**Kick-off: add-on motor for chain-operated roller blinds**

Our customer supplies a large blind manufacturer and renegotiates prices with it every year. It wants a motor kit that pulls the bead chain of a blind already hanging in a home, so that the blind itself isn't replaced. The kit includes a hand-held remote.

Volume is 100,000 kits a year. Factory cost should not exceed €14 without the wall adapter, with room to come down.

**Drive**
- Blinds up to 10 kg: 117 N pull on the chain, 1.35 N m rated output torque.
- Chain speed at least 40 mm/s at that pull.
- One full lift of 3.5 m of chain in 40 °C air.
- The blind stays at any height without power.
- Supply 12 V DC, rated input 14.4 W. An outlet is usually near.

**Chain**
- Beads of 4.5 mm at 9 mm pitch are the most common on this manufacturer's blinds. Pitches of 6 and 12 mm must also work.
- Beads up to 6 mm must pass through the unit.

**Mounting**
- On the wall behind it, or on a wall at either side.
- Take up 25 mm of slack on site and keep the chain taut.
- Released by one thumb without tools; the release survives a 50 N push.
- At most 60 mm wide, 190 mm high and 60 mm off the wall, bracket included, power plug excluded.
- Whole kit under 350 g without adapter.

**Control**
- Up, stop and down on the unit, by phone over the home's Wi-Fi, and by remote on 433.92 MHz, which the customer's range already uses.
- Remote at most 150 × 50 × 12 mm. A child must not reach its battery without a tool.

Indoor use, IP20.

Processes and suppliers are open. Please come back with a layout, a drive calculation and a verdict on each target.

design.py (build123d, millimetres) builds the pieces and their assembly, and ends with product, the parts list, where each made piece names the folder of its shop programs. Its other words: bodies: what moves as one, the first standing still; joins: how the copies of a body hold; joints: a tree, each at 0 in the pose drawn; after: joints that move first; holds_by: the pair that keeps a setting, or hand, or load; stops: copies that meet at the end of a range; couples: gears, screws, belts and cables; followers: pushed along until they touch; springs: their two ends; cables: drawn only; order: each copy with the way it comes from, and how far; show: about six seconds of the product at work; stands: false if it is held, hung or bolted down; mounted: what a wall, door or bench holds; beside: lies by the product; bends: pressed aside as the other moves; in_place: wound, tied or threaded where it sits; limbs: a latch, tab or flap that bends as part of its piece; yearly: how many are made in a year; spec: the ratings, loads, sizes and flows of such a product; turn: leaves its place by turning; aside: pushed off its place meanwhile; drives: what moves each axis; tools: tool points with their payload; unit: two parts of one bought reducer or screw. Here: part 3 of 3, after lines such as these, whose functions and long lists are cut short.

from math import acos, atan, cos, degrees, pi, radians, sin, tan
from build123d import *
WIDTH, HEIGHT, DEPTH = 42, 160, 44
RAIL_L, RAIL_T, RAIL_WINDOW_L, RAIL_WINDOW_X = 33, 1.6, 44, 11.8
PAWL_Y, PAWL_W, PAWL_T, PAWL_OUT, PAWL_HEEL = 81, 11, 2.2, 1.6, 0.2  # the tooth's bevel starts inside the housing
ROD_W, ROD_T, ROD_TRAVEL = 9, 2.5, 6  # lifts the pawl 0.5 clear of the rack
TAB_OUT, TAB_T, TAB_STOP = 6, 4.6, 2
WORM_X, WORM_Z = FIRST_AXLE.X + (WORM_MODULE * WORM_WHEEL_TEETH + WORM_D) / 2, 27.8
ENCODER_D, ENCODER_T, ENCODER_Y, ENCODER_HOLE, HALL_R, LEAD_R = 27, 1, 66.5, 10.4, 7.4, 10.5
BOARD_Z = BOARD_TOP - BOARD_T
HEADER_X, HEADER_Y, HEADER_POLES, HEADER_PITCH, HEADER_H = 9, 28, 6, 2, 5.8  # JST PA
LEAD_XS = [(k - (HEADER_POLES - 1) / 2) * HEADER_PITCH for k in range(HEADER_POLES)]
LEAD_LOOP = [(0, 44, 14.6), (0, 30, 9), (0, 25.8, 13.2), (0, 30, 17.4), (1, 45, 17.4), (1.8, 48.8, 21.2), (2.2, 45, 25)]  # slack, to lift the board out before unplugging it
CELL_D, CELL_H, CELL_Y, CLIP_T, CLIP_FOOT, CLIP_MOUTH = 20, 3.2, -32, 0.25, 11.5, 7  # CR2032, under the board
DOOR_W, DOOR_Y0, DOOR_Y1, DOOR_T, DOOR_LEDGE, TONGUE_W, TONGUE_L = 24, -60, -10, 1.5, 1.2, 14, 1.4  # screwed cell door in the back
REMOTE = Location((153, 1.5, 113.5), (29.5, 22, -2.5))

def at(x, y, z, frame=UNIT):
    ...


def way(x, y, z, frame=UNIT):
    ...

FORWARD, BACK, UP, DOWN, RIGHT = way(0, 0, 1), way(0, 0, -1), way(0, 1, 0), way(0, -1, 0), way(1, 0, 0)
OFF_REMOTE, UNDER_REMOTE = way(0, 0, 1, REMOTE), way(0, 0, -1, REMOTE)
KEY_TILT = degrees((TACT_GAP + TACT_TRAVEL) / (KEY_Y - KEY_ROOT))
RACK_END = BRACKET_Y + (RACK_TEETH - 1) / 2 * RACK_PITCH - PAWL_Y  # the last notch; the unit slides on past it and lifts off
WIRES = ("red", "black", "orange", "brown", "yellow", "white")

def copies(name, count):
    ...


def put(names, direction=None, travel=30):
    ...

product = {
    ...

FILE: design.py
    # 12 V, 1.2 A at a pull of 66 N, 2 A at 117 N, 2.37 A at most: wall adapter of 2.5 A > power socket > 2.5 A fuse > MOSFET against a reversed plug > H-bridge DRV8874 (6 A) > red wire > thermal cut-out > motor > black wire
    # 3.3 V, 0.5 A: step-down converter, enabled by the side switch > Wi-Fi module, receiver, LEDs, and orange and brown wire > two Hall latches
    # Hall latches > yellow and white wire > Wi-Fi module, which counts the turns; at the stop key, at a taught limit, and when the count stalls for 0.3 s, the bridge shorts the motor and so brakes it
    # The thermal cut-out opens the motor's lead when the can reaches 70 C, whatever the module does
    # 3 V, 15 mA: coin cell > controller and transmitter of the remote
    "cables": [{"d": 1.2, "finish": f"{colour} plastic", "through": [
        ["unit", at(WORM_X + x, ENCODER_Y - ENCODER_T, WORM_Z - LEAD_R), DOWN],
        *[["unit", at(WORM_X + x + shift, y, z), heading] for (shift, y, z), heading in zip(LEAD_LOOP, (DOWN, DOWN, FORWARD, UP, UP, FORWARD, DOWN))],
        ["unit", at(HEADER_X + x, HEADER_Y + 8.25, BOARD_Z - HEADER_H / 2), DOWN]]} for x, colour in zip(LEAD_XS, WIRES)],
    "order": [
        {"group": "unit", "steps": [
            put("Housing-1"),
            {"put": ["Release rod-1"], "path": [way(0, TAB_OUT + TAB_STOP + 0.3, 0), way(0, 0, DEPTH)]},
            put("Rod spring-1", FORWARD, 45), put("Pawl-1", FORWARD, 45), put("Pawl spring-1", FORWARD, 45), put("Latch cap-1", FORWARD, 45), put(copies("Cap screw", 3), FORWARD, 45),
            {"group": "gear motor", "steps": [
                put("Gear case-1"),
                {"group": "motor", "steps": [
                    put(["Motor-1", "Motor shaft-1"]), put("Worm-1", UP, 15), put("Encoder board-1", DOWN, 12), put("Thermal cut-out-1", UP, 45), put("Encoder magnet-1", DOWN, 10)]},
                put("@motor", DOWN, 25), {"put": copies("Motor screw", 2), "from": UP, "travel": 60},
                put("Large bush-1", FORWARD), put(copies("Gear pin", 2), FORWARD),
                {"group": "output", "steps": [put("Output shaft-1"), put("Output gear-1", FORWARD, 20)]},
                {"group": "first", "steps": [put("Worm wheel-1"), put("First pinion-1", FORWARD, 10)]},
                put("@output", FORWARD, 45), put("@first", FORWARD), put("Second gear-1", FORWARD),  # then 1.5 g of grease goes on the worm and all teeth
                {"group": "lid", "steps": [put("Gear lid-1"), put("Small bush-1", BACK, 10)]},
                put("@lid", FORWARD, 15), put(copies("Lid screw", 4), FORWARD, 15)]},
            put("@gear motor", FORWARD, 50), put(copies("Case screw", 4), BACK),
            # the plug hangs on the encoder board's lead, and goes in while the board is held over the housing
            {"group": "board", "steps": [
                put("Main board-1"), put(["Wi-Fi module-1", "Receiver-1"], FORWARD, 10), *[put([f"Key switch-{k}", f"Key switch button-{k}"], FORWARD, 10) for k in (1, 2, 3)],
                put("Power socket-1", FORWARD, 15), put(["Side switch-1", "Side switch lever-1"], FORWARD, 15), put("Motor header-1", BACK, 10), put("Motor plug-1", UP, 12)]},
            put("@board", FORWARD), put(copies("Board screw", 2), FORWARD, 20),
            {"group": "front", "steps": [put("Key strip-1"), put("Light guide-1", UP, 10), put("Front cover-1", FORWARD, 20)]},
            put("@front", FORWARD), put("Disc wheel-1", BACK, 20),
            {"put": ["Chain bight-1", *copies("Chain run", 2)], "in_place": "wound"},
            put("Wheel cover-1", BACK, 25)]},
        put("@unit"),
        # on site the bracket is screwed to the wall first, and the unit slides down it
        {"group": "bracket", "steps": [put("Bracket-1"), put(copies("Wall screw", 2), FORWARD)]},
        {"put": ["@bracket"], "path": [way(0, -RAIL_L, 0), way(0, 0, -30)], "aside": {"Pawl-1": way(0, 0, PAWL_OUT)}},
        {"group": "remote", "steps": [
            put("Remote tray-1"),
            {"group": "remote board", "steps": [
                put("Remote board-1"), put(copies("Remote switch", 4), OFF_REMOTE, 10), put("Cell clip-1", UNDER_REMOTE, 10), put("Transmitter-1", UNDER_REMOTE, 10)]},
            # solvent cement on the tray's ledge, clear of the side where the keys sink, welds the face down; the hooks hold it while the cement sets
            put("@remote board", OFF_REMOTE, 20), put("Remote face-1", OFF_REMOTE, 20),
            {"put": ["Coin cell-1"], "path": [way(0, -CELL_D / 2 - CLIP_MOUTH - 0.3, 0, REMOTE), way(0, 0, -15, REMOTE)]},
            {"put": ["Cell door-1"], "turn": {"at": at(0, DOOR_Y0, DOOR_T, REMOTE), "axis": way(-1, 0, 0, REMOTE), "angle": 5}, "path": [way(0, 2, -0.15, REMOTE), way(0, 0, -15, REMOTE)]},
            put("Door screw-1", UNDER_REMOTE, 10)]},
        put("@remote", OFF_REMOTE, 20), put(["Star wheel-1", "Lug wheel-1"], UP, 15),
    ],
    "show": [
        {"move": {"up key": KEY_TILT}, "seconds": 0.3}, {"light": True, "seconds": 0.2},
        {"move": {"up key": 0, "chain wheel": 90}, "seconds": 1, "steady": True},
        {"move": {"down key": KEY_TILT}, "seconds": 0.3},
        {"move": {"down key": 0, "chain wheel": -90}, "seconds": 2, "steady": True},
        {"move": {"chain wheel": 0}, "seconds": 1, "steady": True},
        {"move": {"release": ROD_TRAVEL}, "seconds": 0.4}, {"move": {"tension": RACK_END}, "seconds": 0.6}, {"move": {"tension": 0}, "seconds": 0.6}, {"move": {"release": 0}, "seconds": 0.3},
    ],
    "stands": False,
    "mounted": ["Bracket-1", *copies("Wall screw", 2)],
    "beside": ["Remote tray-1", "Remote face-1", "Remote board-1", "Transmitter-1", "Cell clip-1", "Coin cell-1", "Cell door-1", "Door screw-1", *copies("Remote switch", 4), "Star wheel-1", "Lug wheel-1"],
    "spec": {"grams": 260, "volts": 12, "watts": 14.4, "ip": 20,
             "work": [{"drive": "release", "by": "finger", "out": "pawl", "travel": PAWL_OUT, "newtons": 1}],
             "loads": [{"joint": "chain wheel", "newton_metres": 1.35}, {"on": "Disc wheel-1", "newtons": 117, "way": UP}, {"joint": "release", "newtons": 50}]},
}
